**Portable collaborative welding arm: product brief**

**Who and why**
- Small steel fabricators weld short runs on parts too big for a cell. They want a jointed robot arm that is carried to the work, taught by hand and guides a MIG/MAG torch.

**Performance**
- Payload 5 kg at the tool flange, torch included; reach 900 mm
- Joint speed 180°/s
- Repeatability ±0.1 mm
- Base joint turns at least 180° each way
- Tool flange takes 150 N downward (payload with jolts)
- Torch-cable support takes 100 N

**Standing on the work**
- Stands on bare, perhaps oily, steel plate 10 mm or thicker, sloping up to 15°, often with no edge in reach. No drilling.
- Fixed and freed by hand without tools; hand controls withstand 6 N m
- Complete arm at most 32 kg, for a two-person lift
- Base within a 340 mm circle, supply plug included

**Safety and environment**
- Works beside people: stops on contact, holds its pose when power fails, and lets a trapped person be freed (ISO 10218-1)
- Its state shows from all sides
- IP54; spatter and grinding dust
- The work carries welding current and the arm is earthed. No welding current may pass through the arm.

**Must fit**
- Tool flange ISO 9409-1-50-4-M6; M8 four-pin tool socket
- 350 A robot torch with 35° neck, held on its insulated Ø26 mm sleeve; cable Ø21 mm
- Our cabinet: 48 V DC, 16 A, CAN bus, two-channel stop relay that opens 0.5 s after a stop

**Volume and making**
- 400 a year
- We machine, form sheet, weld, bond and assemble. Regular suppliers cover plastics, rubber, castings, forgings, finishing, electronics and drive components.

# The design

**1. What loads the arm**

The worst pose is stretched out level. The moving arm is about 15 kg with its centre 0.42 m from the shoulder: 62 N m. The payload adds 5 × 9.81 × 0.92 = 45 N m, so the shoulder holds about 107 N m. A payload centred 100 mm beyond the flange can lie 1.045 m out, which makes it 113 N m. With 150 N at the flange it sees 62 + 138 = 200 N m. These masses are estimates until the first arm is weighed.

**2. Holding on to plate without drilling**

- Clamps need an edge, which is often missing. Electromagnets let go when power fails. I use bought permanent magnets, switched by a half turn of a T-handle and rated 2 kN each on 10 mm plate.
- Three magnets sit on uneven plate without rocking; four would not. They stand 112 mm from axis 1.
- Tipping: the far magnet is 1.5 × 112 = 168 mm from the line through the other two, so it resists 2,000 × 0.168 = 336 N m, against about 200 from the arm with 150 N at its flange.
- Turning is the weaker direction. On oiled plate the base slips at 0.1 × 6.3 kN × 0.116 m = 73 N m. The controller therefore allows axis 1 only 65 N m. On level plate the stretched, loaded arm (9.6 kg m²) still stops from 180°/s in 9.6 × 3.14 / 65 = 0.46 s, before the relay opens.
- Axis 1 gets a weaker brake, 0.6 N m. That is 61 N m at the joint. In a stop the gear's losses raise it to 76, the rotor takes a fifth of that, and about 60 reach the base. The other large brakes, at 2.2 N m, would break the magnets loose.

**3. Six joints from two modules**

- Five axes could point the wire, but could not also choose where the bent neck and cable go. Six can.
- An offset wrist lets joints 4 to 6 share one module. A wrist with three crossing axes needs special drives.
- One module size throughout fails on weight. The large motor and gear weigh 1.1 kg more than the small ones. Three of them at 0.85 m add 28 N m, which brings the shoulder to 141 N m, over its rated 140, before any heavier housing.
- Links are 425 and 392 mm. With the 100 mm wrist offset, axis 6 reaches 917 mm from axis 2.

**4. Torque and stiffness in each joint**

- Gear play of 3 arcmin would be 0.8 mm at full reach, so I use strain wave reducers with built-in crossed roller bearings. The flexible gear is held, which makes the ratio 101.

| | Joints 1–3 | Joints 4–6 |
|---|---|---|
| Need, continuous | 113 N m | 13 N m |
| Rated / peak | 140 / 200 N m | 14 / 36 N m |
| Brake at the joint | 222 N m (joint 1: 61) | 30 N m |

- The wrist figure is 5 kg centred 100 mm beyond the flange: 49 N × 0.228 m = 11 N m, plus the wrist's own weight.
- The large motor gives 1.75 × 101 × 0.8 = 141 N m.
- A dual encoder in each joint reads rotor and output. Their difference, with motor current, gives the contact estimate. One step of 19 bits is 0.011 mm at 917 mm.
- The wave generator must run within 0.025 mm of the gear's axis. The housing's seats for reducer, bearing plate and end shield are bored in one set-up, which with close fits keeps it within 0.021 mm.

**5. Links and couplings**

- The upper arm is drawn 6061 tube, Ø82 × 2.5, and the forearm Ø74 × 2, with turned ends bonded in. Full castings would tie each arm length to its own die. At its bored ends the upper tube sees 19 MPa under 200 N m.
- Modules join by a spigot, eight radial screws and a pin that allows one position only. In a large coupling 200 N m puts 2 × 200 / (8 × 0.052) = 960 N on the worst M4.
- The forearm's root has the small coupling, where an M3 would see 1.5 kN. A bonded lap, Ø64.8 × 25, carries that load into the elbow at 2.4 MPa, where epoxy on blasted aluminium bears some 20.

**6. Keeping three circuits apart**

- The Ø21 torch cable cannot pass the joints' 19 and 11 mm bores. It runs outside, through a holder about 178 mm above the forearm's axis.
- Power, stop lines and bus run inside, board to board. Under axis 6 the leads lie in a two-turn coil that opens and closes as the tool rolls.
- Phenolic laminate parts the torch from the tool flange. A 1.5 mm laminate ring and six bushes part the magnets from the earthed arm.
- One stop line feeds gate drivers and logic, the other the brake coils. Loss of either closes every brake. A cabinet key has to open one brake at a time to free a person; the cabinet doesn't have it yet.

**7. Dust, spatter and the operator**

- Lip seals and O-rings keep grease in the gear. Foam gaskets seal the caps, rubber bands cover the coupling screws, and PTFE rings close the 0.5 mm joint gaps.
- The wrist band carries two teaching buttons, the M8 socket and an opal ring lit through six windows.

**8. Making 400 a year**

- Housings, foot and elbow: A356, gravity die cast. 1,200 housings of each size justify a metal mould; milling from solid would waste most of the block. The foot's drafted walls follow from this.
- Caps: moulded PC-ABS, with draft on walls and screw wells.
- Rotor shafts: 42CrMo4, turned, hardened and ground, because seals and bearings run on them.
- Flanges, tube ends, shields and cups: turned 6061.
- Base side plates: 4 mm stainless 304, laser cut and folded.
- Torch bracket, clamps and mast collar: milled 6061; the collar's cheeks are laser cut.
- Bought: magnets, motors, reducers, brakes, encoders, bearings, seals, connectors and torch.

**9. Assembly and service**

1. Bond stators into housings and magnet rings onto shafts.
2. Press in the bearing plate; insert the rotor with its end shield.
3. Fit the reducer from the output end, then the output flange with its tube.
4. From behind, add clamp, brake, encoder, cup and drive board. Run the joint in and record its zero.
5. Build the base on a flat table so that all three magnets touch.
6. Bond the links in a jig, then build from foot to wrist, threading the leads and covering each ring of screws with its band.
7. Plug in the wrist board with the tool flange held 50 mm off, then close it.
8. Fit gaskets and caps. The caps' screws go in dry, because thread-locker cracks PC-ABS.
9. Fit insulator, torch and mast; calibrate and weld a sample.

For service, three screws open a cap and expose its drive board.

**10. Check against the brief**

- Payload 5 kg: met at the shoulder while its centre lies within 100 mm of the flange; at worst that takes about 113 of 140 N m. At the wrist, 13 of 14 N m by estimated masses is too close to call: the parts beyond axis 4 have to be weighed, and lightened if they take more than 14 − 11.2 = 2.8 N m.
- Reach 900 mm: met, 917 mm.
- Speed 180°/s: missed at full load. Axes 1 to 3 reach it lightly loaded; at rated torque they turn at 2,400 / 101 rpm, or 143°/s. They need a winding for 30 × 101 = 3,030 rpm at that torque; whether 16 A feeds it has to be worked out.
- Repeatability ±0.1 mm: to be tested.
- Base turn 180° each way: the joint allows 360°; with the torch cable on, to be tested.
- 150 N at the flange: no margin at 917 mm. Missed by about 3 % when the wrist stretches the flange to 962 mm (206 against 200 N m). Until the arm loses at least 6 / (9.81 × 0.42) = 1.5 kg or the shoulder gets a stronger gear, the controller has to limit acceleration there.
- 100 N on the cable support: the rod holds, at 123 MPa where stainless 303 yields at about 240, once its holder is screwed tight; the grip of the collar and its hand screw is to be tested.
- Plate and 15° slope: holding still is met; the stretched arm pulls 113 × sin 15° = 29 N m on axis 1's 61 N m brake, and arm and payload pull downhill with 33 × 9.81 × sin 15° = 84 N against 630 N of oily grip. A full-speed stop downhill would take 9.6 × 3.14 / (65 − 29) = 0.84 s, so the brake has to finish it; the grip on oily plate is then to be tested. Until it is, the arm must stay off oily slopes: in a power cut the brake alone stops it from any speed, and puts (76 − 29) × 0.8 + 29 = 67 N m on a base that slips at 73. The base is not for walls.
- Hand controls, 6 N m: the handle's 3 mm pin holds, at 85 MPa in shear, where even mild steel bears 135; the bought magnet's end stops and the switching effort are to be tested.
- Mass 32 kg: met, about 28 kg by estimate, though 3.5 kg over my own budget.
- 340 mm circle: met, about 305 mm with the plug.
- Pose held when power fails: met; the brakes give 222 N m against 113, 30 against 13 at the wrist, and 61 against 29 at axis 1 on the slope.
- Freeing a trapped person: missed until the cabinet gets the brake key. The key needs a battery for power cuts, and must open a brake in short pulses while a helper lifts the arm, or it drops on the trapped person.
- IP54, spatter on the plastic caps and rubber bands, contact stop and ISO 10218-1: to be tested. From 180°/s downhill the stretched arm swings on for 180 × 0.84 / 2 = 76°, so beside people the controller holds it to a lower speed, set by measured contact force.
- Welding current: no metal path through the arm; insulation to be tested.
- State visible from all sides: missed after an emergency stop, because the ring is fed from the 48 V that the relay cuts. In operation it shines all round the wrist, though the arm can hide it. A second ring round the foot needs a feed that the relay leaves on, and the plug one more contact.
- Flange, socket and torch: met, with four M6 on a 50 mm circle, four pins in the M8 socket, a Ø26 clamp for the torch's sleeve and a 27 mm holder for its Ø21 cable.
- Cabinet: 48 V, CAN and both stop lines have their contacts in the plug. Whether 16 A feeds several axes moving at once has to be worked out.

Weak spots, all open:
- Nothing tells the controller whether a magnet is on. Each needs an insulated switch, and the gate drivers' stop line must run through all three, so that the motors lose their power too. Where the switches sit and how their leads reach the foot has to be worked out.
- Two of the three handles pass the foot at about 2.5 mm, so they are worked by their outer ends. Levers that swing outside only must replace them, to save fingers. Their shape has to be worked out together with the room that the upper arm needs.
- The shoulder's travel must end 105° each way from upright: at 109° the elbow would meet the plate, and further down the upper arm would strike the magnets.
- Travel is limited by software, without hard stops. For ISO 10218-1 these limits must become safety-rated, or the joints get stops.
- With the torch cable on, the wrist turns only about 180° each way. The controller still allows 360° and needs a second range for the torch.

To the buyer: the model that follows doesn't have the faster winding, the foot's light ring with its feed and contact, the magnets' switches and levers, the relief for the shoulder's gear, or the new limits of shoulder, wrist and travel yet. Its release waits for all of them, and for the cabinet's brake key.

design.py (build123d, millimetres) builds the pieces and their assembly, and ends with product, the parts list, where each made piece names the folder of its shop programs. Its other words: bodies: what moves as one, the first standing still; joins: how the copies of a body hold; joints: a tree, each at 0 in the pose drawn; couples: gears, screws, belts and cables; cables: drawn only; order: each copy with the way it comes from, and how far; show: about six seconds of the product at work; stands: false if it is held, hung or bolted down; mounted: what a wall, door or bench holds; yearly: how many are made in a year; spec: the ratings, loads, sizes and flows of such a product; drives: what moves each axis; tools: tool points with their payload; unit: two parts of one bought reducer or screw; tolerances: datums, sizes and fits that matter, by piece. Part 1 of 4:

FILE: design.py
"""Six-axis collaborative welding arm, 900 mm and 5 kg, on a base with three switchable magnets."""
import math
from collections import defaultdict
from dataclasses import dataclass

from build123d import *


# ---------------------------------------------------------------- axes and pose
SHOULDER_HEIGHT = 122  # sole of the foot to axis 2
UPPER_ARM = 425  # axis 2 to axis 3
FOREARM = 392  # axis 3 to axis 4
JOINT_GAP = 0.5  # between a housing and what it turns
BASE_TURN, SHOULDER_LEAN, ELBOW_ANGLE = 7, -21.5, -55.5
WRIST_TILT, WRIST_SWING, TOOL_ROLL = 29, 90, 180
TRAVEL, ELBOW_TRAVEL = 360, 160  # each way
RATIO = 101  # 100:1 gear with the flexspline held
BASE_LIMIT = 65  # N m that the controller allows axis 1 on the magnets, in stops too: on oiled plate they slip at 0.1 x 6.3 kN x 0.116 m = 73
# Axis 1's brake has lighter springs, so that the magnets hold when it closes without the controller. It gives 61 N m at the joint, 76 with the gear's losses;
# the rotor (2.5 kg m2) takes a fifth of that from the stretched, loaded arm (9.6), and 60 reach the base. It holds that arm on a slope of 20 degrees.
BASE_BRAKE, ARM_BRAKE = 0.6, 2.2  # N m

# ---------------------------------------------------------------- fits, on the diameter
SLIP, PRESS, BOND, TUBE_BOND = 0.06, 0.04, 0.05, 0.2
JOURNAL_FIT, BEARING_FIT = 0.01, 0.01  # k5 on the shaft, H6 round the outer ring
PLATE_CLOSES = 0.02  # the bearing plate's press fit closes its bearing seat, which is turned larger by this much
PILOT_FIT, SHIELD_PRESS = 0.01, 0.01  # they centre the wave generator: H6/h5 round the reducer; as tight as H6/m6 at the end shield, which its screws draw in
SEAT_FIT = 0.02  # H7/h6 in other seats and in code rings
EDGE = 0.5  # lead-in chamfer
SEAL_LEAD, TRACK_UNDER = 25, 0.1  # DIN 3760: angle of the cones that a lip climbs; the motor seal's track lies this far under size, within h11
PITCH = {2: 0.4, 2.5: 0.45, 3: 0.5, 4: 0.7, 5: 0.8, 6: 1, 8: 1.25}
TAP_DRILL = {2: 1.6, 2.5: 2.05, 3: 2.5, 4: 3.3, 5: 4.2, 6: 5, 8: 6.8}
CLEARANCE = {2: 2.4, 2.5: 2.9, 3: 3.4, 4: 4.5, 5: 5.5, 6: 6.6, 8: 9}
HEAD = {2: 3.8, 2.5: 4.5, 3: 5.5, 4: 7, 5: 8.5, 6: 10, 8: 13}  # ISO 4762
KEY = {2: 1.5, 2.5: 2, 3: 2.5, 4: 3, 5: 4, 6: 5, 8: 6}
COUNTERBORE = {3: 6.2, 4: 8, 5: 9.5, 6: 11, 8: 16}
SUNK_HEAD = 2.24  # ISO 10642, times the thread
SUNK = 0.25  # countersunk heads lie this far under the face


# ---------------------------------------------------------------- joint modules
class Joint:
    """Sizes that both modules share. z runs from the output to the cap, x along the branch."""
    blend = 4  # between barrel and branch
    bead, bead_high = 1, 7  # the rim under the cap
    band_t, ledge, stock = 2, 2, 1.5
    ring_n, ring_turn = 8, 22.5  # screws between modules
    gasket_t, gasket_gap = 2.5, 1.7  # foam, squeezed by a third
    slide_t, washer_t = 1.8, 0.5
    cap_wall, cap_boss, cap_rib, cap_grip, cap_crown, cap_skirt = 2.5, 8.6, 2.5, 3, 1.5, 2
    bearing_w, pilot, shield_t, clamp_t = 7, 2, 6.5, 2.5
    flex_wall, flex_sunk, air = 0.6, 1, 0.6
    collar_h, seal_lip, plate_play, wave_press = 3, 1.5, 0.1, 0.3
    brim_gland = 2, 1.15  # wide, deep
    slots, poles = 18, 16
    code_t, code_gap, reader_t, set_l = 3.5, 1, 1.2, 6
    steady_w, cup_wall = 4, 1.5  # the output tube's bearing and its cup
    bush_seat, bush_lip = 3, 2
    board_t, post, stud, post_af = 1.6, 15, 6, 5.5
    grommet_lip, grommet_groove, grommet_tight = 1.5, 1.5, 0.3

    def __init__(self):
        self.r = self.od / 2
        self.seat_d = self.band_d - 2 * self.band_t
        self.bore_r = self.socket_d / 2 - self.ledge
        self.spigot_d = self.socket_d - self.socket_fit
        self.flange_z = -self.end - JOINT_GAP - self.band_w  # underside of the output flange
        self.spline_z = -self.end + self.spline_t  # top of the circular spline
        self.nose_z = -self.end - self.nose_l
        self.hub_z = self.nose_z - 0.5  # floor of the output flange's recess for the nose
        self.track = self.journal - TRACK_UNDER
        self.race_z = self.spline_z + 1  # underside of the outer race
        self.seat_z = self.race_z + self.race_t + self.brim_t  # the reducer's seat
        self.plate_z = self.seat_z + self.plate_t  # floor of the bearing plate's seat
        self.front_z = self.plate_z + self.collar_h - self.bearing_w  # underside of the front bearing
        self.wave_z = self.front_z - self.wave_h
        self.stack_z = self.plate_z + 2 + self.winding
        self.stack_top = self.stack_z + self.stack
        self.deck_z = self.stack_top + self.winding + 1.5 + self.pilot  # seat of the end shield
        self.ring_z = min(self.seat_z + self.ring_t, self.deck_z)
        self.clamp_z = self.deck_z + self.shield_t  # top of the end shield and of the rear bearing
        self.rear_z = self.clamp_z - self.bearing_w
        self.brake_z = self.clamp_z + self.clamp_t
        self.flats_z = self.brake_z + 1.2
        self.code_z = self.brake_z + self.brake_h + 0.5
        self.reader_z = self.code_z + self.code_t + self.code_gap
        self.slow_z = self.reader_z + self.reader_t + self.code_gap  # underside of the output code ring
        self.steady_z = self.slow_z + self.code_t + 0.5
        self.tube_low, self.tube_top = self.flange_z - self.bush_seat, self.steady_z + self.steady_w
        self.cup_z = self.tube_top - 2  # where the cup's screws bear
        self.board_z = self.clamp_z + self.standoff
        self.boss_z = self.board_z + self.board_t + self.post
        self.shield_bore = self.stator_d - 2 * self.shoulder
        self.seam = Plane(origin=(0, 0, self.seam_z), x_dir=polar_xz(self.seam_slope), z_dir=polar_xz(self.seam_slope + 90))
        self.socket = Location(Plane(origin=(self.branch, 0, 0), x_dir=(0, 0, 1), z_dir=(1, 0, 0)))
        self.offset = self.end + JOINT_GAP + self.branch  # to the next housing's middle


class Large(Joint):
    """Axes 1 to 3."""
    name = "Large"
    od, wall, end = 120, 4, 63
    branch, branch_d = 77, 117
    band_d, band_w, band_bore, socket_d = 118, 12, 111.5, 104
    socket_fit = SLIP  # H7/f7: this socket is too wide for a boring head, and is milled; the pin takes the play in torsion
    seam_z, seam_slope = 50, 16
    cap_top, cap_d, cap_edge = 85, 106, 7
    post_r, post_turn = 47, 90  # cap screws
    ring_m, ring_l, key_d, key_l, key_in = 4, 12, 4, 10, 6.5
    gear, gear_d, gear_pcd, gear_n, gear_m, gear_l = 25, 110, 102, 12, 4, 25  # hat-type strain wave unit
    race_d, race_bore, race_t, brim_t = 90, 68, 15, 2.5
    spline_d, spline_t, spline_pcd, spline_m, spline_l = 85, 10, 77, 5, 25
    flex_d, brim_bore, cam_d = 62, 88, 45
    stator_d, stack, winding, gap_d, rotor_bore, rim, shoulder = 70, 26, 5, 51, 40, 2, 1  # frameless motor 70 x 26
    journal, bearing_d, shaft_bore, flats, waist = 30, 42, 23, 27, (32, 18)  # bearings 6806
    clip_t, clip_groove, clip_slot, clip_lug, clip_b, clip_gap = 1.5, 28.6, 1.6, 5, 3.5, 4.2  # DIN 471
    wave_bore, wave_t, wave_h = 35, 0.5, 2
    seal_d, seal_w, nose_seal_d = 40, 5, 38
    nose_l, nose_lead = 6.5, 2.7  # the shaft past the housing's end, and how far under size its tip is: DIN 3760
    brim_ring, spline_ring, spline_gland = (88, 1.5), (66.5, 1.3), (1.8, 1)  # O-rings: bore, cord; groove: wide, deep
    plate_d, plate_t, plate_hub = 92.5, 4, 48
    ring_t, inner_d, deck_pcd, eased = 10, 84, 77, 0.4
    shield_d, slot_w, slot_x, trough = 104, 16, 25, (54, 10, 9)
    brake_d, brake_h, brake_pcd, brake_m, brake_l = 68, 20, 60, 3, 30
    code_d, tube_d, tube_bore, steady_bore, steady_d = 48, 22, 19, 25, 32  # bearing 6705
    standoff, board_d, grip_x, grip_mouth, motor_gate = 40, 104, 43, 15, (41, 26, 0)
    grommet_hole, grommet_d = 18, 23
    wire, signal, phase, lane = 3.2, 2.6, 2.2, 3.7  # cable diameters and their pitch
    rated, peak = 140, 200  # N m: the motor's 1.75 through the gear at 80 %, and the controller's limit


class Small(Joint):
    """Axes 4 to 6."""
    name = "Small"
    od, wall, end = 78, 3.5, 46.5
    branch, branch_d = 53, 76
    band_d, band_w, band_bore, socket_d = 77, 9.5, 71.5, 65
    socket_fit = 0.02  # H7/h6
    seam_z, seam_slope = 40, 20
    cap_top, cap_d, cap_edge = 75, 74, 5.5
    post_r, post_turn = 30, 60  # cap screws
    bead_high = 4
    ring_m, ring_l, key_d, key_l, key_in = 3, 10, 3, 8, 5
    gear, gear_d, gear_pcd, gear_n, gear_m, gear_l = 14, 70, 64, 8, 3, 20  # hat-type strain wave unit
    race_d, race_bore, race_t, brim_t = 55, 38, 12.5, 2
    spline_d, spline_t, spline_pcd, spline_m, spline_l = 50, 6, 44, 3, 20
    flex_d, brim_bore, cam_d = 36, 48, 25
    stator_d, stack, winding, gap_d, rotor_bore, rim, shoulder = 50, 8, 4, 35, 26, 1.6, 0.6  # frameless motor 50 x 8
    journal, bearing_d, shaft_bore, flats, waist = 20, 32, 15, 17.5, None  # bearings 6804
    clip_t, clip_groove, clip_slot, clip_lug, clip_b, clip_gap = 1.2, 19, 1.3, 4, 2.6, 3.6  # DIN 471
    wave_bore, wave_t, wave_h = 26.4, 0.4, 1.6
    seal_d, seal_w, nose_seal_d = 28, 4, 26
    nose_l, nose_lead = 5.5, 2.2  # the shaft past the housing's end, and how far under size its tip is: DIN 3760
    brim_ring, spline_ring, spline_gland = (52, 1.5), (37.1, 0.6), (0.8, 0.45)  # O-rings: bore, cord; groove: wide, deep
    plate_d, plate_t, plate_hub = 56.5, 7, 33
    ring_t, inner_d, deck_pcd, eased = 30, None, 57, 0
    shield_d, slot_w, slot_x, trough = 69, 13, 18.5, None
    brake_d, brake_h, brake_pcd, brake_m, brake_l = 46, 15, 40, 2.5, 25
    code_d, tube_d, tube_bore, steady_bore, steady_d = 33, 14, 11, 17, 23  # bearing 6703
    standoff, board_d, grip_x, grip_mouth, motor_gate = 35, 69, 27, 9, (28.5, -14.5, -27)
    grommet_hole, grommet_d = 12, 16
    wire, signal, phase, lane = 1.8, 2.2, 1.4, 2.5  # cable diameters and their pitch
    rated, peak = 14, 36  # N m: the gear's limits; the motor could give 17 and 49


def polar(r, angle):
    return r * math.cos(math.radians(angle)), r * math.sin(math.radians(angle))


def polar_xz(angle):
    x, z = polar(1, angle)
    return x, 0, z


L, S = Large(), Small()
CABLE_BAY = dict(x=30, wide=24, floor=-11)  # in the small housing's branch
STRANDS = (("red silicone", "power", -1.5), ("black silicone", "power", -0.5), ("violet PUR", "signal", 0.5), ("yellow PUR", "signal", 1.5))  # finish, kind, lane

# ---------------------------------------------------------------- magnetic base
MAGNET_R = 112  # middle of each block from axis 1
MAGNET_W, MAGNET_D, MAGNET_H, MAGNET_CORNER = 76, 52, 46, 1.5
VEE_W, VEE_H, VEE_R = 40, 5, 11
FLUTE_DEEP, FLUTE_R = 1.5, 11  # parts the two poles
FACE_HOLE_X, FACE_HOLE_Z = 30, 25
SIDE_HOLE_Y, SIDE_HOLE_Z = 18, (12, 36)
LID_H, LID_HOLE, LID_EDGE = 16, (28.5, 11.5), 1.5
DIAL_D, DIAL_T, TICKS = 34, 0.6, (5, 2)  # the long tick is on, the short one off
SWITCH_TURN = 180  # from on to off
SPINDLE_D, SPINDLE_TOP, CAM_D, CAM_H, CAM_PLAY = 10, 84, 33, 8, 0.3
HANDLE_L, HANDLE_D, HANDLE_Z, STEM_D, COLLAR_D, COLLAR_H, PIN_Z = 50, 16, 99, 18, 22, 4, 73
SHEET, SHEET_R, WING_BEND = 4, 4, 30
WEB_R, WING_END, WING_LOW, WING_HIGH, WING_CORNER = 74.5, 140, 1, 56, 5
WINDOW_W, WINDOW_H, WINDOW_R, WINDOW_Z = 52, 30, 12, 30
TAB_W, TAB_END, TAB_HOLE = 72, 46, (22, 56)
BARRIER_D, BARRIER_BORE, BARRIER_T = 166, 82, 1.5  # insulates the base plate from the side plates
BUSH_D, BUSH_HOLE, BUSH_L, BUSH_FLANGE, WASHER_M6 = 8, 8.5, 5, (16, 2), (12, 6.4, 1.6)  # and the screws between them
PLATE_D, PLATE_T, SOLE = 176, 12, 78
WELL_D, WELL_DEEP = 104, 9
LID_TOP = MAGNET_H + LID_H
COLLAR_Z = LID_TOP + DIAL_T + CAM_PLAY

# ---------------------------------------------------------------- foot; x points to the plug
FOOT_TURN, FOOT_D, FOOT_RIM, FOOT_WALL, DRAFT = 200, 170, 19, 4.5, 2
FOOT_H = SHOULDER_HEIGHT - L.end - JOINT_GAP
BOLT_PCD, BOLT_PAD, POCKET_R, POCKET_FLARE = 144, 9, 10, 35
DOWEL_D, DOWEL_L, DOWEL_R, DOWEL_TURN = 6, 12, 78, 56
PLUG_X, PLUG_Z, PLUG_BOSS_W, PLUG_BOSS_H, PLUG_SEAT_W, PLUG_HOLE = 72, 22, 46, 43, 42, 22
PLUG_FLANGE, PLUG_SCREWS, PLUG_SIDE, PLUG_NECK = (40, 38, 4), 30, 27, 24  # connector size 3A
BULKHEAD_L, HOOD_L, GLAND_AF, GLAND_L, LEAD_D = 24, 34, 22, 22, 9

# ---------------------------------------------------------------- links
UPPER_D, FLARE_L, FLARE_COLLAR = 82, 26, 2
FORE_D, FORE_COLLAR = 74, 1.5
UPPER_WALL, FORE_WALL = 2.5, 2
LAP, SPIGOT_WALL, LAP_WALL, LAP_STOCK = 25, (7.5, 6.5), 2.7, 0.6  # bonded ends of the tubes, which are bored for them
ELBOW_X = 73  # face of the forearm's socket
ROOT_DEEP = S.band_w + LAP + EDGE  # that socket takes a bonded lap behind its ring of screws
ROOT_LEDGE, ROOT_FLARE, ROOT_ROUND = 3.5, 15, 2  # the cast sleeve round it, inside the bend
# Sections of the elbow from the large socket to the small one: inner point, outer point, half width, wall
ELBOW_ROWS = [((58.5, 65), (-58.5, 65), 58.5, 8.5), ((58.5, 58), (-57.5, 47), 58, 6), ((58.5, 52), (-49, 19), 55.5, 4.5),
              ((59, 47), (-32, -6), 51.5, 4.5), ((59.5, 43), (-10, -24), 47, 4.5), ((60.5, 40.5), (15, -34), 42.5, 4.5),
              ((62, 38.5), (40, -37.5), 39.5, 5.5), ((63.5, 38), (63.5, -38), 38, 7.5)]
UPPER_SPAN = UPPER_ARM - 2 * L.branch
FORE_SPAN = FOREARM - ELBOW_X - S.branch

# ---------------------------------------------------------------- wrist end and torch; z from the middle of joint 6, x outward
WRIST_TOP = -S.end - JOINT_GAP
WRIST_D, WRIST_BORE, NOSE_D, NOSE_PCD, NOSE_N = 80, 62, 77, 70, 6
NOSE_TURN, NOSE_PIN_TURN, LAMP_WINDOW, LAMP_WINDOW_H = 5, 14, 18, 5.5
LIGHT_D, LIGHT_TOP, LIGHT_LOW = 82, -83, -89
LIGHT_BORE, LIGHT_FREE = 75.5, 6.8  # the silicone ring before it is stretched and squeezed
BUTTON_Z, BUTTON_TURNS, BUTTON_M, BUTTON_D, BUTTON_SEAT, BUTTON_L = -66, (-35, -155), 12, 14, 38.5, 15
SOCKET_TURN, SOCKET_M, SOCKET_L, FINE_PITCH = 85, 10, 12, 0.75  # M8 tool socket
FLANGE_Z, FLANGE_BOSS_H, FLANGE_PILOT = -105, 6, 1.5
ISO_D, ISO_PCD, ISO_RECESS, ISO_PIN = 63, 50, 31.5, 6  # ISO 9409-1-50-4-M6
LAMP_BOARD_D, LAMP_SCREW_R, LAMP_SCREW_TURN, LAMP_WELL = 60, 25, 65, 42
WRIST_SOCKET_R, WRIST_SOCKET_TURN = 22, 10  # headers of the buttons and the tool socket, each so far round from its port
SERVICE = 50  # the leads let the tool flange stand this far off the band while its board is plugged
LOOP_R, LOOP_START, LOOP_TURN, LOOP_TOP, LOOP_LOW = 27.5, 9, 70, -60, -73  # each port's service loop, along the band's wall
COIL_TOP, COIL_SWEEP, COIL_BEND = -64.5, 720, 7  # the leads through axis 6, coiled under its bush
BUNDLE = {"red": (-0.8, -0.9), "black": (-0.8, 0.9), "violet": (1, 0)}  # how they lie in the coil: outward, down
CLIP_D, CLIP_W, CLIP_T, CLIP_BEND, CLIP_GAP, CLIP_HOLE, CLIP_SCREW, CLIP_END = 4, 10, 1.2, 1, 0.2, 4.4, 10, 15  # the P-clip at the coil's end
CLIP_POST, WASHER_M3 = 8, (7, 3.2, 0.5)
INSULATOR_D, INSULATOR_LOW = 78, -115
ADAPTER_T, ADAPTER_BOSS, BRACKET_TOP = 9, 68, -132
ADAPTER_HOLE, KEY_PIN_D, KEY_PIN_L, KEY_PIN_IN = (7, 25.5), 8, 28, 8
KEY_PINS = (13, -17)  # unequal, so that the bracket fits one way only
BRACKET_W, BRACKET_LOW, LOCK_Z, CLAMP_TOP, CLAMP_H = 30, -160, -146, -239, 36
BRACKET_SIDE = [(-26, BRACKET_TOP), (54, BRACKET_TOP), (76, -174), (76, -226), (82, -236), (82, CLAMP_TOP), (57, CLAMP_TOP), (55, -207), (27, BRACKET_LOW), (-26, BRACKET_LOW)]
BRACKET_POCKET, POCKET_DEEP, BRACKET_BEVEL = [(35, -140), (50, -140), (69, -176), (59, -190)], 5, 2
MILL_R = 5.5  # inside corners
LEG_HOLE = (69, 8)
TORCH_X, SLEEVE_D, SPLIT, CLAMP_W, CLAMP_END, CLAMP_HOLE = 107, 26, 1, 46, 126, (18, 9)
CLAMP_SIDE = [(57, 15), (60, 15), (68, 19), (89, 19), (93, CLAMP_W / 2), (TORCH_X - SPLIT / 2, CLAMP_W / 2)]
BARREL_D, BARREL_TOP, GRIP_D, GRIP_TOP, SWITCH_Z = 32, -203, 38, -125, (-153, -201)
NECK_D, NECK_STRAIGHT = 15, 135
SLEEVE_BORE, SLEEVE_WALL = 22, 1
TORCH_KEY, KEY_AIR = (20, 6, 2), 0.3  # on the torch's sleeve: it sets the torch's height and turn
NECK_R, NECK_BEND, NECK_END, NOZZLE_D, NOZZLE_L, STICK_OUT = 80, 35, 25, 22, 60, 12
HOSE_D, RIB_D, RIB_PITCH, CUFF, RIB_RUN = 21, 26, 7, 28, ((-6, 140), (300, 16), (190, 32))  # lean and length, then radius and angle of two arcs

# ---------------------------------------------------------------- cable mast; z along the forearm, y up
MAST_AT, SADDLE_W, CHEEK_T = 177, 20, 4
SADDLE_R, CHEEK_R, HINGE_X, HINGE_R = 45, 49, 45, 7
PINCH_X, EAR_X, EAR_H, PINCH_GAP = -50, -56, 10, 2
JAW_SCREW_R, JAW_SCREW_TURNS, JAW_END = 43, (205, 230), 240
ROD_X, ROD_LOW, ROD_D, ROD_L, ROD_LEAN, ROD_THREAD, LUG_W, LUG_TOP = -34, 29, 10, 120, 8, 8, 18, 58
KNOB_AT, KNOB_D, KNOB_H, KNOB_L, KNOB_DOME = 10, 18, 11, 8, 12
HOLDER_BORE, HOLDER_D, HOLDER_W, HOLDER_STEM, HOLDER_DROP, HOLDER_EAR = 27, 34, 20, 14, 30, (21, 6)

UP, DOWN = (Align.CENTER, Align.CENTER, Align.MIN), (Align.CENTER, Align.CENTER, Align.MAX)
FLIP = Rot(180, 0, 0)
X, Y, Z = Vector(1, 0, 0), Vector(0, 1, 0), Vector(0, 0, 1)


# ================================================================ features
@dataclass
class Holes:
    """Like holes. Each place stands on the face, with its z pointing out of it."""
    places: list
    d: float  # as drilled or reamed
    depth: float
    through: bool = False
    thread: float = 0
    thread_depth: float = 0
    bore: tuple = None  # counterbore: diameter, depth
    sink: float = 0  # countersink's diameter
    ream: bool = False


def tapped(places, m, depth, through=False, **more):
    return Holes(list(places), TAP_DRILL[m], depth if through else depth + 3 * PITCH[m], through, m, depth, **more)


def clear(places, m, depth, bore=0, sunk=0):
    return Holes(list(places), CLEARANCE[m], depth, True, bore=(COUNTERBORE[m], bore) if bore else None, sink=SUNK_HEAD * m + 2 * sunk if sunk else 0)


def reamed(places, d, depth, through=False):
    return Holes(list(places), d, depth, through, ream=True)


def drill(*sets):
    """Cuts holes in the part that is being built."""
    for h in sets:
        with Locations(*[p * Pos(0, 0, 0.5) for p in h.places]):
            past = 0.5 + (0.5 if h.through else 0)
            Cylinder(h.d / 2, h.depth + past, align=DOWN, mode=Mode.SUBTRACT)
            if h.thread:
                Cylinder(h.thread / 2, h.thread_depth + past, align=DOWN, mode=Mode.SUBTRACT)
            if h.bore:
                Cylinder(h.bore[0] / 2, h.bore[1] + 0.5, align=DOWN, mode=Mode.SUBTRACT)
            if h.sink:
                Cone(0, h.sink / 2 + 0.5, h.sink / 2 + 0.5, align=DOWN, mode=Mode.SUBTRACT)


def circle_of(d, n, z, turn=0, down=False):
    """Places on a bolt circle, looking up or down."""
    return [Rot(0, 0, turn + 360 * k / n) * Pos(d / 2, 0, z) * (FLIP if down else Rot()) for k in range(n)]


def radial(r, z, *turns):
    return [Rot(0, 0, a) * Pos(r, 0, z) * Rot(0, 90, 0) for a in turns]


def facing(way, *points):
    return [Location(Plane(origin=p, z_dir=way)) for p in points]


def under(holes, depth=0):
    """Where the screws of these holes bear."""
    return [p * Pos(0, 0, -depth - (holes.bore[1] if holes.bore else 0)) for p in holes.places]


def screw_ring(j, d, face=0):
    """The ring of radial screws of a socket whose mouth is at z = face."""
    return radial(d / 2, face - j.band_w / 2, *[j.ring_turn + 360 * k / j.ring_n for k in range(j.ring_n)])


def socket_holes(j, at):
    return clear([at * p for p in screw_ring(j, j.seat_d)], j.ring_m, (j.seat_d - j.socket_d) / 2, sunk=SUNK)


def spigot_holes(j, face=0, wall=None):
    reach = j.ring_l + SUNK - (j.seat_d - j.socket_d) / 2 + 1.5 * PITCH[j.ring_m]
    return dict(ring=tapped(screw_ring(j, j.spigot_d, face), j.ring_m, wall or reach, bool(wall)),
                key=reamed(radial(j.socket_d / 2, face - j.key_d, 0), j.key_d - 0.02, wall or j.key_in + 0.5, bool(wall)))


def key_depth(j):
    return 1.5 * j.key_d + 0.5


def key_slot(j):
    """Takes the spigot's pin, so that each coupling goes together one way only and keeps its axis's zero."""
    with BuildPart() as slot:
        with Locations(((j.socket_d + j.seat_d) / 4, 0, -key_depth(j))):
            Box((j.seat_d - j.socket_d) / 2 + 2, j.key_d + SEAT_FIT, key_depth(j) + 1, align=UP)
    return slot.part


def steps(z, *runs):
    """Corner points (radius, z) of a stepped diameter that starts at z; each run is (diameter, where it ends)."""
    points = []
    for d, end in runs:
        points += [(d / 2, z), (d / 2, end)]
        z = end
    return points


def section(outside, inside=None, edge=EDGE):
    """Half section of a turned piece from its outside and its bore, both listed upward; square outer corners are chamfered."""
    loop = [Vector(p) for p in outside + (inside or [(0, outside[0][1]), (0, outside[-1][1])])[::-1]]
    points = []
    for a, b, c in zip(loop[-1:] + loop, loop, loop[1:] + loop[:1]):
        come, go = b - a, c - b
        size = min(edge, math.floor(4 * min(come.length, go.length) + 1e-6) / 10)
        if b.X and size >= 0.2 and come.normalized().cross(go.normalized()).Z > 0.999:
            points += [b - come.normalized() * size, b + go.normalized() * size]
        else:
            points.append(b)
    return [(p.X, p.Y) for p in points]


def upright(points):
    """A sketch of r, z points in the XZ plane."""
    return Face(Wire.make_polygon([(r, 0, z) for r, z in points]))


def round_corners(sketch, corners, radius):
    fillet([min(sketch.vertices(), key=lambda v: math.dist((v.X, v.Y), c)) for c in corners], radius)


def ring(outer, inner, z0, z1, edge=0.0):
    with BuildPart() as part:
        revolve(upright(section(steps(z0, (outer, z1)), steps(z0, (inner, z1)), edge)), Axis.Z)
    return part.part


def socket_cut(j, at, deep=None):
    """What is machined off a socket: its mouth, the bore with a lead-in, the band's seat and the key's slot."""
    seat, bore, out, floor = j.seat_d / 2, j.socket_d / 2, j.branch_d / 2 + 2, -(deep or j.band_w)
    shape = [(0, floor), (bore, floor), (bore, -EDGE), (bore + EDGE, 0), (seat, 0), (seat, -j.band_w), (out, -j.band_w), (out, 5), (0, 5)]
    with BuildPart() as cut:
        revolve(upright(shape), Axis.Z)
        add(key_slot(j))
    return at * cut.part


def rim(j, r, lift=0.0):
    """A circle of the barrel as it lies on the slanted seam."""
    with BuildSketch(j.seam.offset(lift).shift_origin((0, 0, j.seam_z + lift / math.cos(math.radians(j.seam_slope))))) as oval:
        Ellipse(r / math.cos(math.radians(j.seam_slope)), r)
    return oval.sketch


# ================================================================ joint module: made pieces
def housing_skin(j, stock=0.0):
    """Barrel, branch and the bead under the cap; with stock, as it is cast."""
    with BuildPart() as skin:
        Cylinder(j.r, 4 * j.r, rotation=(0, 0, 180))
        with BuildSketch(Plane.YZ.rotated((90, 0, 0))):
            Circle(j.branch_d / 2)
        extrude(amount=j.branch + stock)
        fillet([e for e in skin.edges() if e.geom_type not in (GeomType.CIRCLE, GeomType.LINE)], j.blend)
        split(bisect_by=Plane.XY.offset(-j.end - stock), keep=Keep.TOP)
        flare = (j.bead + 0.5) / j.bead_high
        loft([rim(j, j.r - 0.5, -j.bead_high), rim(j, j.r + j.bead + flare * (stock + 1), stock + 1)], ruled=True)
        split(bisect_by=j.seam.offset(stock), keep=Keep.BOTTOM)
    return skin.part


def housing_room(j, prints=10):
    """The cored room: reducer well, motor bore, the space under the cap and the way into the branch."""
    inner, s = j.r - j.wall, j.stock
    shape = steps(-j.end - prints, (j.gear_d - 2 * s, j.seat_z - s), (j.plate_d - 2 * s, j.plate_z - s), (j.shield_bore - 2 * s, j.deck_z + s))
    floor = j.ring_z if j.inner_d else j.deck_z + s
    if j.inner_d:
        shape += [(j.inner_d / 2, j.deck_z + s), (j.inner_d / 2, floor)]
    shape += [(inner, floor), (inner, j.cap_top + prints)]
    with BuildPart() as way:
        with Locations(j.socket * Pos(0, 0, prints)):
            Cylinder(j.bore_r, j.branch + prints, align=DOWN)
        if j.inner_d:
            with Locations(Rot(0, 90, 0)):
                Cylinder(j.branch_d / 2 - j.wall, j.r - 2, align=UP)
        Cylinder(inner - 3, 4 * j.r, mode=Mode.SUBTRACT)
        with Locations((0, 0, floor + 3)):
            Cylinder(j.r - 0.5, 2 * j.r, align=DOWN, mode=Mode.SUBTRACT)
        if j.inner_d:
            with BuildPart(mode=Mode.SUBTRACT):
                with Locations((0, 0, floor + 3)):
                    Box(2 * j.r - 2, 2 * j.r, 2 * j.r, align=DOWN)
                with Locations(Rot(0, 90, 0)):
                    Cylinder(j.bore_r, 2 * j.r, mode=Mode.SUBTRACT)
        else:
            with BuildSketch(Plane.XY.offset(CABLE_BAY["floor"])):
                with Locations((CABLE_BAY["x"], 0)):
                    RectangleRounded(j.r - CABLE_BAY["x"] + 4, CABLE_BAY["wide"], 3, align=(Align.MIN, Align.CENTER))
            extrude(amount=floor + 6 - CABLE_BAY["floor"])
    with BuildPart() as room:
        with BuildSketch(Plane.XZ) as half:
            Polygon((0, shape[0][1]), *shape, (0, shape[-1][1]), align=None)
            round_corners(half, shape[1:-1], 1.5)
        revolve(axis=Axis.Z)
        add(way.part)
    return room.part


def housing_bores(j):
    """Seats of reducer, bearing plate, stator and end shield, all bored in one set-up from the output end, the large ones on the lathe.
    The cam must run within 0.025 of the gear's axis; with both pilots at their loosest it is 0.0185 + 0.6 x 0.004 = 0.021 off."""
    return [(j.gear_d + PILOT_FIT, j.seat_z), (j.plate_d, j.plate_z), (j.stator_d + BOND, j.stack_top), (j.shield_bore, j.deck_z)]


def housing_profile(j):
    """Those seats with their lead-ins. The large mouth is eased, so that the reducer fits only along its outer ring."""
    (gear, _), seat, (plate, _), *rest = steps(-j.end, *housing_bores(j))
    mouth = gear + j.eased / 2
    ramp = [(mouth, j.race_z - 1), (gear, j.race_z)] if j.eased else []
    return [(mouth + EDGE, -j.end), (mouth, EDGE - j.end), *ramp, seat, (plate + EDGE, j.seat_z), (plate, j.seat_z + EDGE), *rest]


def housing_holes(j):
    reach = j.gear_l - j.race_t - j.brim_t + 1.5 * PITCH[j.gear_m]
    return dict(gear=tapped(circle_of(j.gear_pcd, j.gear_n, j.seat_z, 180 / j.gear_n, down=True), j.gear_m, j.ring_t if j.inner_d else reach, bool(j.inner_d)),
                deck=tapped(circle_of(j.deck_pcd, 3, j.deck_z, j.post_turn - 30), 3, 6.5),
                ring=socket_holes(j, j.socket))


def deck_d(j):
    """The faced seat of the end shield."""
    return j.inner_d + 4 if j.inner_d else j.shield_d + 1


def housing(j):
    with BuildPart() as part:
        add(housing_skin(j))
        add(housing_room(j), mode=Mode.SUBTRACT)
        revolve(upright([(0, -j.end), *housing_profile(j), (deck_d(j) / 2, j.deck_z), (deck_d(j) / 2, j.deck_z + 6), (0, j.deck_z + 6)]), Axis.Z, mode=Mode.SUBTRACT)
        add(socket_cut(j, j.socket), mode=Mode.SUBTRACT)
        drill(*housing_holes(j).values())
    return part.part


def cap_body(j, wall=0.0):
    """The cap's outside, or with wall the room in it: from the slanted rim to a crowned top."""
    top, r = j.cap_top - wall, j.cap_d / 2 - wall
    crown = (r * r + j.cap_crown ** 2) / (2 * j.cap_crown)
    with BuildPart() as body:
        with BuildSketch(Plane.XY.offset(top + 1)) as lid:
            Circle(r - 0.3)
        skirt = [rim(j, j.r + j.bead - wall - 0.04 * k, j.gasket_gap + (j.cap_skirt if k else -0.5 * bool(wall))).face() for k in (0, 1)]
        loft([*skirt, lid.sketch.face()], ruled=True)
        with Locations((0, 0, top - crown)):
            Sphere(crown, rotation=(90, 0, 90), mode=Mode.INTERSECT)
        fillet(body.faces().filter_by(GeomType.SPHERE).edges(), j.cap_edge - wall)
    return body.part


def cap_bosses(j):
    """Three screw bosses, each tied into the wall."""
    with BuildPart() as bosses:
        with BuildSketch(Plane.XY.offset(j.boss_z)):
            with PolarLocations(j.post_r, 3, j.post_turn):
                Circle(j.cap_boss / 2)
                Rectangle(16, j.cap_rib, align=(Align.MIN, Align.CENTER))
        extrude(amount=j.cap_top - j.boss_z, taper=-1)
    return bosses.part


def cap_wells(j):
    """Screw holes and their wells, with draft."""
    head, floor, hole = COUNTERBORE[3] / 2, j.boss_z + j.cap_grip, CLEARANCE[3] / 2
    with BuildPart() as well:
        revolve(upright([(0, j.boss_z - 0.5), (hole, j.boss_z - 0.5), (hole + 0.1, floor), (head, floor), (head + 0.2, j.cap_top + 1), (0, j.cap_top + 1)]), Axis.Z)
    return [p * well.part for p in circle_of(2 * j.post_r, 3, 0, j.post_turn)]


def cap(j):
    with BuildPart() as part:
        add(cap_body(j))
        add(cap_body(j, j.cap_wall) - cap_bosses(j), mode=Mode.SUBTRACT)
        add(cap_wells(j), mode=Mode.SUBTRACT)
    return part.part


def gasket(j):
    with BuildPart() as part:
        with BuildSketch():
            for r, mode in ((j.r + j.bead - 0.3, Mode.ADD), (j.r - j.wall + 0.5, Mode.SUBTRACT)):
                Ellipse(r / math.cos(math.radians(j.seam_slope)), r, mode=mode)
        extrude(amount=j.gasket_t)
    return part.part


def band(j):
    """Rubber band over a ring of screws; its bore is 2 % under the seat."""
    return ring(j.band_d, j.band_bore, -j.band_w, 0)


def slide_section(j):
    low = JOINT_GAP - j.slide_t
    return section(steps(low, (j.band_d - 0.2, JOINT_GAP)), steps(low, (j.seat_d + 0.2, JOINT_GAP)), 0)


def slide_ring(j):
    """Closes the gap of a joint: the band presses it on the housing's end."""
    with BuildPart() as part:
        revolve(upright(slide_section(j)), Axis.Z)
    return part.part


def lead_l(step):
    """Length of a seal's lead-in over this step in the diameter."""
    return step / 2 / math.tan(math.radians(SEAL_LEAD))


def lead_in(small, big, z):
    """A cone that reaches the bigger diameter at z."""
    return [(small / 2, z - lead_l(big - small)), (big / 2, z)]


def shaft_nose(j):
    """Output seal's track, wave generator's seat and motor seal's track, plunge-ground as one profile with blended corners, so that no lip meets an edge.
    The front bearing passes over them all with play."""
    nose, cam = j.journal - 2, j.journal - 1 + PRESS
    return [*lead_in(nose - j.nose_lead, nose, j.nose_z + lead_l(j.nose_lead)), *lead_in(nose, cam, EDGE - j.end), *lead_in(cam, j.track, j.spline_z - EDGE), (j.track / 2, j.front_z - 1)]


def shaft_seats(j):
    """Diameters of the rotor shaft behind that: front bearing, magnet ring, rear bearing, brake disc, code ring."""
    journal, collar = j.journal + JOURNAL_FIT, j.journal + 3
    return [(journal, j.front_z + j.bearing_w), (collar, j.stack_z - 2), (j.rotor_bore - BOND, j.stack_top + 2), (j.rotor_bore + 3, j.stack_top + 4), (collar, j.rear_z),
            (journal, j.flats_z), (j.journal - 1 - SLIP, j.code_z), (j.journal - 2 - SEAT_FIT, j.code_z + j.code_t)]


UNGROUND = (1, 3, 4)  # the collars among them
FLATS_PLAY = 0.1


def shaft_section(j, stock=0.0):
    """With stock, as turned before hardening."""
    nose, runs = [(r + stock / 2, z) for r, z in shaft_nose(j)], [(d + (0 if k in UNGROUND else stock), z) for k, (d, z) in enumerate(shaft_seats(j))]
    bore = steps(j.nose_z, (j.shaft_bore, runs[-1][1]))
    return section(nose + steps(j.front_z, *runs), bore, 0.3)


def shaft_grooves(j):
    """Diameter, start and width of the circlip's groove and of the waist under the magnet ring."""
    waist = [(j.waist[0], j.stack_z + (j.stack - j.waist[1]) / 2, j.waist[1])] if j.waist else []
    return [(j.clip_groove, j.clamp_z + j.clip_t - j.clip_slot, j.clip_slot), *waist]


def rotor_shaft(j):
    """The rear bearing, between collar and circlip, takes the gear's thrust of up to 255 N both ways. Two flats drive the brake disc and seat the code ring's screw."""
    with BuildPart() as part:
        revolve(upright(shaft_section(j)), Axis.Z)
        for d, z, wide in shaft_grooves(j):
            add(ring(j.rotor_bore + 1, d, z, z + wide), mode=Mode.SUBTRACT)
        with Locations(*[(0, side * (j.flats - FLATS_PLAY + j.journal) / 2, j.flats_z) for side in (1, -1)]):
            Box(j.journal, j.journal, 2 * j.brake_h, align=UP, mode=Mode.SUBTRACT)
    return part.part


def plate_section(j):
    lip, top, (wide, deep) = j.wave_z - j.seal_lip, j.front_z + j.bearing_w, j.brim_gland
    return section(steps(lip - j.seal_w, (j.plate_hub, j.seat_z + j.plate_play), (j.plate_d - 2 * wide, j.seat_z + deep), (j.plate_d + PRESS, j.plate_z), (j.bearing_d + 3, top)),
                   steps(lip - j.seal_w, (j.seal_d, lip), (j.journal + 2, j.wave_z), (j.bearing_d + BEARING_FIT + PLATE_CLOSES, top)), 0.3)


def bearing_plate(j):
    """Pressed into the housing, which centres it. The flexspline's brim closes it in and squeezes an O-ring in its rebate, so that the grease
    reaches neither the housing nor its screw holes. The front bearing floats in it on the wave washer."""
    with BuildPart() as part:
        revolve(upright(plate_section(j)), Axis.Z)
    return part.part


def shield_section(j):
    low = j.deck_z - j.pilot
    return section(steps(low, (j.shield_bore + SHIELD_PRESS, j.deck_z), (j.shield_d, j.clamp_z)), steps(low, (j.bearing_d - 2.5, j.rear_z), (j.bearing_d + BEARING_FIT, j.clamp_z)), 0.3)


def shield_holes(j):
    return dict(deck=clear(circle_of(j.deck_pcd, 3, j.clamp_z, j.post_turn - 30), 3, j.shield_t),
                posts=tapped(circle_of(2 * j.post_r, 3, j.clamp_z, j.post_turn), 3, j.shield_t, True),
                brake=tapped(brake_places(j, j.clamp_z), j.brake_m, j.shield_t + j.pilot, True))


def lead_slot(j):
    with BuildSketch() as slot:
        with Locations((j.slot_x, 0)):
            SlotOverall(j.od, j.slot_w, align=(Align.MIN, Align.CENTER))
    return slot.sketch


def end_shield(j):
    """Holds the fixed bearing and carries brake and boards; the motor's leads leave by its slot. The bearing's seat is toleranced 0 to 0.03 shallow, for the clamp."""
    with BuildPart() as part:
        revolve(upright(shield_section(j)), Axis.Z)
        extrude(Pos(0, 0, j.deck_z - j.pilot) * lead_slot(j), amount=j.shield_t + j.pilot, mode=Mode.SUBTRACT)
        drill(*shield_holes(j).values())
    return part.part


def bearing_clamp(j):
    """Lies under the brake, whose screws draw it on the fixed bearing's outer ring."""
    with BuildPart() as part:
        with BuildSketch():
            Circle(j.brake_d / 2 + 1)
            Circle(j.bearing_d / 2 - 1.25, mode=Mode.SUBTRACT)
            add(lead_slot(j), mode=Mode.SUBTRACT)
            with Locations(*brake_places(j, 0)):
                Circle(CLEARANCE[j.brake_m] / 2, mode=Mode.SUBTRACT)
        extrude(amount=j.clamp_t)
    return part.part


def cup_section(j):
    seat, wall = j.reader_z + j.reader_t, 2 * j.cup_wall
    return section(steps(j.reader_z, (j.brake_d + wall, seat + j.cup_wall), (j.brake_pcd + 5, j.cup_z), (j.steady_d + wall, j.tube_top)),
                   steps(j.reader_z, (j.brake_d + SLIP, seat), (j.brake_pcd - 5, j.cup_z - j.cup_wall), (j.steady_d + BEARING_FIT, j.tube_top)), 0.3)


def cup_holes(j):
    return clear(brake_places(j, j.cup_z, 0), 2, j.cup_z - j.reader_z - j.reader_t)


def encoder_cup(j):
    """Holds the output tube's bearing, and the reader by its rim: the bearing centres both before the screws are tightened."""
    with BuildPart() as part:
        revolve(upright(cup_section(j)), Axis.Z)
        drill(cup_holes(j))
    return part.part


def flange_section(j):
    top = j.pilot - j.end
    return section(steps(j.flange_z, (j.spigot_d, top)),
                   steps(j.flange_z, (j.tube_d - 1, j.hub_z), (j.journal, -j.end - j.seal_w - 0.5), (j.nose_seal_d, -j.end), (j.spline_d + SEAT_FIT, top)), 0.4)


def flange_holes(j):
    return dict(spline=clear(circle_of(j.spline_pcd, 8, j.flange_z, down=True), j.spline_m, -j.end - j.flange_z, j.spline_m + 0.3),
                **spigot_holes(j, -j.end - JOINT_GAP))


def output_flange(j):
    """A trough lightens the large one."""
    with BuildPart() as part:
        revolve(upright(flange_section(j)), Axis.Z)
        if j.trough:
            d, wide, deep = j.trough
            add(ring(d + wide, d - wide, j.flange_z, j.flange_z + deep), mode=Mode.SUBTRACT)
        drill(*flange_holes(j).values())
    return part.part


def tube_section(j):
    return section(steps(j.tube_low, (j.tube_d - 1 - BOND, j.hub_z), (j.tube_d, j.slow_z), (j.tube_d - 1 - SEAT_FIT, j.tube_top)),
                   steps(j.tube_low, (j.tube_bore, j.tube_top)), 0.3)


def output_tube(j):
    """Lines the hollow shaft for the cables and brings the output's angle back to the encoder. It is bonded in the flange in a centring jig; its far end runs in a bearing."""
    with BuildPart() as part:
        revolve(upright(tube_section(j)), Axis.Z)
    return part.part


@dataclass
class Socket:
    """A header with its plug in. Its pins lie in a row along turn; the leads leave high over the board, upward or, from a lying plug, long from the pins."""
    at: tuple
    turn: float
    high: float
    long: float
    pitch: float

    def pole(self, k):
        return Vector(*self.at) + Vector(*polar(k * self.pitch, self.turn))

    def mouth(self):
        return Vector(*polar(1, self.turn + 90))


# high, long and pitch of the mated plugs. The wrist's are Micro-Fit, 7 x 8, and GH, 7.5 x 4.2: they pass the small output tube one after the other
XT30_LYING, MR30_LYING, MICRO_FIT_LYING, MICRO_FIT = (2.6, 21, 5), (2.6, 21, 3.5), (2.4, 17, 3), (17.6, 0, 3)
JST_VH, JST_PH, JST_GH, JST_GH_LYING, JST_SH = (16.5, 0, 3.96), (8, 0, 2), (7.3, 0, 3), (2.4, 5, 3), (6.3, 0, 1)
PLUG_PEG_D, PLUG_PEG_AT = 3, 4.32  # peg of the lying Micro-Fit header
SOCKETS = {"Large": {"tube power": Socket((-47, -2), 270, *XT30_LYING), "branch power": Socket((1.5, -27.5), 300, *XT30_LYING), "wrist power": Socket((-26, -24), 310, *MICRO_FIT_LYING),
                     "tube signal": Socket((-19, 9), 0, *JST_GH), "branch signal": Socket((25, 12.5), 0, *JST_GH),
                     "motor": Socket((11, 26), 270, *MR30_LYING), "brake": Socket((-16, -43), 0, *JST_PH), "encoder": Socket((15, -43), 0, *JST_SH)},
           "Small": {"tube power": Socket((-4, 13), 0, *MICRO_FIT), "branch power": Socket((19.5, 14.5), 90, *MICRO_FIT),
                     "tube signal": Socket((-21, 17), 0, *JST_GH), "branch signal": Socket((8.5, 14), 0, *JST_GH),
                     "motor": Socket((19.5, -16), 270, *JST_VH), "brake": Socket((-10.5, -25.5), 0, *JST_PH), "encoder": Socket((-20, -16), 90, *JST_SH)}}


def drive_board(j):
    """A grommet in the middle and one at the rim grip the through leads; the motor's leads have one notch, the brake's and the encoder's another."""
    x, y, turn = j.motor_gate
    with BuildPart() as part:
        with BuildSketch():
            Circle(j.board_d / 2)
            with Locations((0, 0), (j.grip_x, 0)):
                Circle(j.grommet_hole / 2, mode=Mode.SUBTRACT)
            with Locations((j.grip_x, 0)):
                Rectangle(j.r, j.grip_mouth, align=(Align.MIN, Align.CENTER), mode=Mode.SUBTRACT)
            for at, wide in ((Pos(x, y) * Rot(0, 0, turn) * Pos(-1.8 * j.phase, 0), 5 * j.phase), (Rot(0, 0, -90) * Pos(j.board_d / 2 - 5, 0), 7)):
                with Locations(at):
                    RectangleRounded(j.r, wide, 2, align=(Align.MIN, Align.CENTER), mode=Mode.SUBTRACT)
            with PolarLocations(j.post_r, 3, j.post_turn):
                Circle(1.6, mode=Mode.SUBTRACT)
            if wrist := SOCKETS[j.name].get("wrist power"):
                with Locations(wrist.pole(0) + wrist.mouth() * PLUG_PEG_AT):
                    Circle(PLUG_PEG_D / 2, mode=Mode.SUBTRACT)
        extrude(amount=j.board_t)
    return part.part


def make_large_housing():
    return housing(L)


def make_large_cap():
    return cap(L)


def make_large_gasket():
    return gasket(L)


def make_large_band():
    return band(L)


def make_large_slide_ring():
    return slide_ring(L)


def make_large_rotor_shaft():
    return rotor_shaft(L)


def make_large_bearing_plate():
    return bearing_plate(L)


def make_large_end_shield():
    return end_shield(L)


def make_large_bearing_clamp():
    return bearing_clamp(L)


def make_large_encoder_cup():
    return encoder_cup(L)


def make_large_output_flange():
    return output_flange(L)


def make_large_output_tube():
    return output_tube(L)


def make_large_drive_board():
    return drive_board(L)


def make_small_housing():
    return housing(S)


def make_small_cap():
    return cap(S)


def make_small_gasket():
    return gasket(S)


def make_small_band():
    return band(S)


def make_small_slide_ring():
    return slide_ring(S)


def make_small_rotor_shaft():
    return rotor_shaft(S)


def make_small_bearing_plate():
    return bearing_plate(S)


def make_small_end_shield():
    return end_shield(S)


def make_small_bearing_clamp():
    return bearing_clamp(S)


def make_small_encoder_cup():
    return encoder_cup(S)


def make_small_output_flange():
    return output_flange(S)


def make_small_output_tube():
    return output_tube(S)


def make_small_drive_board():
    return drive_board(S)


# ================================================================ joint module: bought units
def gear_places(j, z, down=False):
    return circle_of(j.gear_pcd, j.gear_n, z, 180 / j.gear_n, down)


def flexspline(j):
    """The diaphragm lies below the face of the brim."""
    low, brim, top = EDGE - j.end, j.seat_z - j.brim_t, j.seat_z - j.flex_sunk
    with BuildPart() as part:
        revolve(upright(section(steps(low, (j.flex_d, top - j.flex_wall), (j.gear_d, top)), steps(low, (j.flex_d - 2 * j.flex_wall, top)), 0)), Axis.Z)
        add(ring(j.gear_d, j.brim_bore, brim, j.seat_z))
        drill(clear(gear_places(j, j.seat_z), j.gear_m, j.brim_t))
    return part.part


def circular_spline(j):
    """The O-ring in its face seals on the output flange, inside the screws."""
    (bore, _), (wide, deep) = j.spline_ring, j.spline_gland
    with BuildPart() as part:
        add(ring(j.spline_d, j.flex_d + 0.3, -j.end, j.spline_z))
        chamfer(part.edges().filter_by(GeomType.CIRCLE).group_by(SortBy.RADIUS)[-1], EDGE)
        add(ring(bore + 2 * wide, bore, -j.end, deep - j.end), mode=Mode.SUBTRACT)
        drill(clear(circle_of(j.spline_pcd, 8, j.spline_z), j.spline_m, j.spline_t))
    return part.part


def wave_generator(j):
    """The cam with its flexible ball bearing. Its bore is countersunk to stop on the shaft's cone."""
    low, top, outer = EDGE - j.end, j.spline_z - EDGE, j.flex_d - 2 * j.flex_wall - 0.2
    with BuildPart() as part:
        revolve(upright(section(steps(low, (outer, top)), [((j.journal - 1) / 2, low), *lead_in(j.journal - 1, j.track, top)], 0.3)), Axis.Z)
        for z in (low, top - 1):
            add(ring(outer - 3, j.cam_d + 3, z, z + 1), mode=Mode.SUBTRACT)
    return part.part


def race_section(j):
    """The vee of the crossed rollers."""
    middle, r = j.race_z + j.race_t / 2, j.race_t / 6
    return upright([(j.race_d / 2 - r, middle), (j.race_d / 2, middle - r), (j.race_d / 2 + r, middle), (j.race_d / 2, middle + r)])


def outer_race(j):
    with BuildPart() as part:
        add(ring(j.gear_d, j.race_d + 0.1, j.race_z, j.race_z + j.race_t, EDGE))
        revolve(race_section(j), Axis.Z, mode=Mode.SUBTRACT)
        drill(clear(gear_places(j, j.race_z + j.race_t), j.gear_m, j.race_t))
    return part.part


def inner_race_holes(j):
    return tapped(circle_of(j.spline_pcd, 8, j.spline_z, down=True), j.spline_m, 9)

def inner_race(j):
    """The inner race with its crossed rollers as one ring."""
    middle, r = j.race_z + j.race_t / 2, j.race_t / 6 - 0.1
    with BuildPart() as part:
        add(ring(j.race_d - 0.1, j.race_bore, j.spline_z, j.race_z + j.race_t - EDGE, EDGE))
        revolve(upright([(j.race_d / 2 - 1, middle - r), (j.race_d / 2, middle - r), (j.race_d / 2 + r, middle), (j.race_d / 2, middle + r), (j.race_d / 2 - 1, middle + r)]), Axis.Z)
        drill(inner_race_holes(j))
    return part.part


def stator(j):
    with BuildPart() as part:
        add(ring(j.stator_d, j.gap_d, j.stack_z, j.stack_top))
        with Locations((0, 0, j.stack_z)):
            with PolarLocations(j.gap_d / 2, j.slots):
                Box(2.4, 1.2, j.stack, align=UP, mode=Mode.SUBTRACT)
    return part.part


def windings(j):
    outer, inner = j.stator_d - 2 * j.rim, j.gap_d + 2.6
    with BuildPart() as part:
        for z, tip in ((j.stack_z - j.winding, j.stack_z - j.winding), (j.stack_top, j.stack_top + j.winding)):
            add(ring(outer, inner, z, z + j.winding, 1))
            with Locations((0, 0, tip)):
                with PolarLocations((outer + inner) / 4, j.slots, 180 / j.slots):
                    Box(outer - inner, 1, j.winding * 1.5, mode=Mode.SUBTRACT)
    return part.part


def magnet_ring(j):
    outer = j.gap_d - 2 * j.air
    with BuildPart() as part:
        add(ring(outer, j.rotor_bore, j.stack_z - 2, j.stack_top + 2, 0.3))
        with Locations((0, 0, j.stack_z - 2)):
            with PolarLocations(outer / 2, j.poles):
                Box((outer - j.rotor_bore) / 2, 0.5, j.stack + 4, align=UP, mode=Mode.SUBTRACT)
    return part.part


BALL = 0.29  # of the step from bore to outside


def bearing_outer(bore, outer, wide):
    """The outer ring with its shields."""
    step = outer - bore
    with BuildPart() as part:
        add(ring(outer, outer - step / 4, 0, wide, 0.3))
        add(ring(outer - step / 8, bore + step / 3, 0.3, wide - 0.3))
        with Locations((0, 0, wide / 2)):
            Torus((bore + outer) / 4, BALL * step / 2 + 0.03, mode=Mode.SUBTRACT)
    return part.part


def bearing_inner(bore, outer, wide):
    """The inner ring with its balls as one ring."""
    step = outer - bore
    with BuildPart() as part:
        add(ring(bore + step / 3 - 0.2, bore, 0, wide, 0.3))
        with Locations((0, 0, wide / 2)):
            Torus((bore + outer) / 4, BALL * step / 2)
    return part.part


def circlip(j):
    """Sprung into its groove; the ring thins toward its lugs."""
    inner, wide, hole = j.clip_groove / 2, 4, 2
    across = (j.clip_gap + wide) / 2
    with BuildPart() as part:
        with BuildSketch() as flat:
            with Locations((0, 0.2 * j.clip_b)):
                Circle(inner + 0.8 * j.clip_b)
            with Locations((-across, -0.6 * inner), (across, -0.6 * inner)):
                Rectangle(wide, inner + j.clip_lug, align=(Align.CENTER, Align.MAX))
            Circle(inner + j.clip_lug, mode=Mode.INTERSECT)
            Circle(inner, mode=Mode.SUBTRACT)
            Rectangle(j.clip_gap, inner + 2 * j.clip_lug, align=(Align.CENTER, Align.MAX), mode=Mode.SUBTRACT)
            fillet(flat.vertices(), 0.15 * j.clip_b)
            down = math.sqrt((inner + j.clip_lug - hole) ** 2 - across ** 2)
            with Locations((-across, -down), (across, -down)):
                Circle(hole / 2, mode=Mode.SUBTRACT)
        extrude(amount=j.clip_t)
    return part.part


def wave_washer(j):
    wave = (j.wave_h + j.wave_press - j.wave_t) / 2
    rims = [Edge.make_spline([(*polar(d / 2, a), wave + wave * math.cos(math.radians(3 * a))) for a in range(0, 360, 10)], periodic=True) for d in (j.wave_bore, j.bearing_d - 0.4)]
    with BuildPart() as part:
        extrude(Face.make_surface_from_curves(*rims), amount=j.wave_t, dir=(0, 0, 1))
    return part.part


def lip_seal(shaft, outer, wide):
    """The open side, at +z, faces the grease."""
    r, h = shaft / 2, (outer - shaft) / 2
    shape = [(0.9, 0), (1, 0.1), (1, 0.9), (0.9, 1), (0.72, 1), (0.72, 0.28), (0.4, 0.28), (0.4, 0.9), (0.25, 0.9), (0, 0.72), (0, 0.62), (0.2, 0.28), (0.22, 0)]
    with BuildPart() as part:
        revolve(upright([(r + a * h, b * wide) for a, b in shape]), Axis.Z)
    return part.part


def o_ring(bore, cord):
    """Before it is stretched and squeezed."""
    with BuildPart() as part:
        Torus((bore + cord) / 2, cord / 2)
    return part.part


def lead_d(j, kind):
    return j.wire if kind == "power" else j.signal


def grommet(j, leads):
    """Pierced to grip each lead, and slit, so that it goes round them after their plugs have passed the board. Its groove lies under z = 0."""
    lip, groove = j.grommet_lip, j.grommet_groove
    with BuildPart() as part:
        with Locations((0, 0, lip / 2), (0, 0, -groove - lip / 2)):
            Cylinder(j.grommet_d / 2, lip)
        fillet(part.edges(), 0.4 * lip)
        Cylinder((j.grommet_hole + j.grommet_tight) / 2, groove, align=DOWN)
        with BuildSketch(Plane.XY.offset(lip)):
            for _, kind, lane in STRANDS:
                with Locations((0, lane * j.lane)):
                    Circle(lead_d(leads, kind) / 2 - 0.05)
            with Locations((0, STRANDS[0][2] * j.lane)):
                Rectangle(0.1, j.grommet_d, align=(Align.CENTER, Align.MIN))
        extrude(amount=-groove - 2 * lip, mode=Mode.SUBTRACT)
    return part.part


def tube_bush(j):
    """Its round lip keeps the twisting leads off the tube's edge."""
    with BuildPart() as part:
        add(ring(j.tube_d + 3, j.tube_bore, j.tube_low - j.bush_lip, j.flange_z))
        fillet(part.edges().group_by(Axis.Z)[0], 0.7 * j.bush_lip)
        with Locations((0, 0, j.tube_low)):
            Cylinder((j.tube_d - 1 - BOND - PRESS) / 2, j.bush_seat, align=UP, mode=Mode.SUBTRACT)
    return part.part


def brake_places(j, z, turn=60):
    return circle_of(j.brake_pcd, 3, z, turn)


def brake_holes(j):
    return tapped(brake_places(j, j.brake_z + j.brake_h, 0), 2, 4)


BRAKE_LAYERS, BRAKE_GAP = (1.5, 4, 6), 0.1  # tops of friction plate, disc's room and armature, released


def brake_body(j):
    """Friction plate, spacer sleeves and coil body."""
    plate, _, gap = (j.brake_z + z for z in BRAKE_LAYERS)
    with BuildPart() as part:
        add(ring(j.brake_d, j.journal + 7, j.brake_z, plate))
        add(ring(j.brake_d, j.journal + 7, gap, j.brake_z + j.brake_h, EDGE))
        with Locations(*brake_places(j, plate)):
            Cylinder(j.brake_m / 2 + 1, gap - plate + EDGE, align=UP)
        drill(clear(brake_places(j, j.brake_z + j.brake_h), j.brake_m, j.brake_h), brake_holes(j))
    return part.part


def brake_armature(j):
    with BuildPart() as part:
        add(ring(j.brake_d, j.journal + 7, j.brake_z + BRAKE_LAYERS[1], j.brake_z + BRAKE_LAYERS[2]))
        with Locations(*[p * Pos(2, 0, 0) for p in brake_places(j, j.brake_z)]):
            Box(j.brake_m + 6.2, j.brake_m + 2.1, j.brake_h, align=UP, mode=Mode.SUBTRACT)
    return part.part


def brake_disc(j):
    """Slides on the shaft's flats, so that the armature clamps it on both faces."""
    low = j.brake_z + BRAKE_LAYERS[0] + BRAKE_GAP
    with BuildPart() as part:
        add(ring(j.journal + 6, j.flats - 1, low, j.brake_z + 10, 0.3))
        add(ring(j.brake_pcd - j.brake_m - 3, j.journal + 5, low, j.brake_z + BRAKE_LAYERS[1] - BRAKE_GAP))
        with BuildSketch(Plane.XY.offset(low)):
            Circle((j.journal - 1) / 2)
            Rectangle(j.journal, j.flats, mode=Mode.INTERSECT)
        extrude(amount=j.brake_h, mode=Mode.SUBTRACT)
    return part.part


def set_hole(j, z, bore):
    return tapped(radial(j.code_d / 2, z + j.code_t / 2, 90), 2, (j.code_d - bore) / 2, True)


def motor_code_ring(j):
    with BuildPart() as part:
        add(ring(j.code_d, j.journal - 2, j.code_z, j.code_z + j.code_t, 0.2))
        drill(set_hole(j, j.code_z, j.journal - 2))
    return part.part


def output_code_ring(j):
    """Its hub carries the output tube's bearing."""
    outside = steps(j.slow_z, (j.code_d, j.slow_z + j.code_t), (j.steady_bore + 1.8, j.steady_z), (j.steady_bore + JOURNAL_FIT, j.tube_top))
    with BuildPart() as part:
        revolve(upright(section(outside, steps(j.slow_z, (j.tube_d - 1, j.tube_top)), 0.2)), Axis.Z)
        drill(set_hole(j, j.slow_z, j.tube_d - 1))
    return part.part
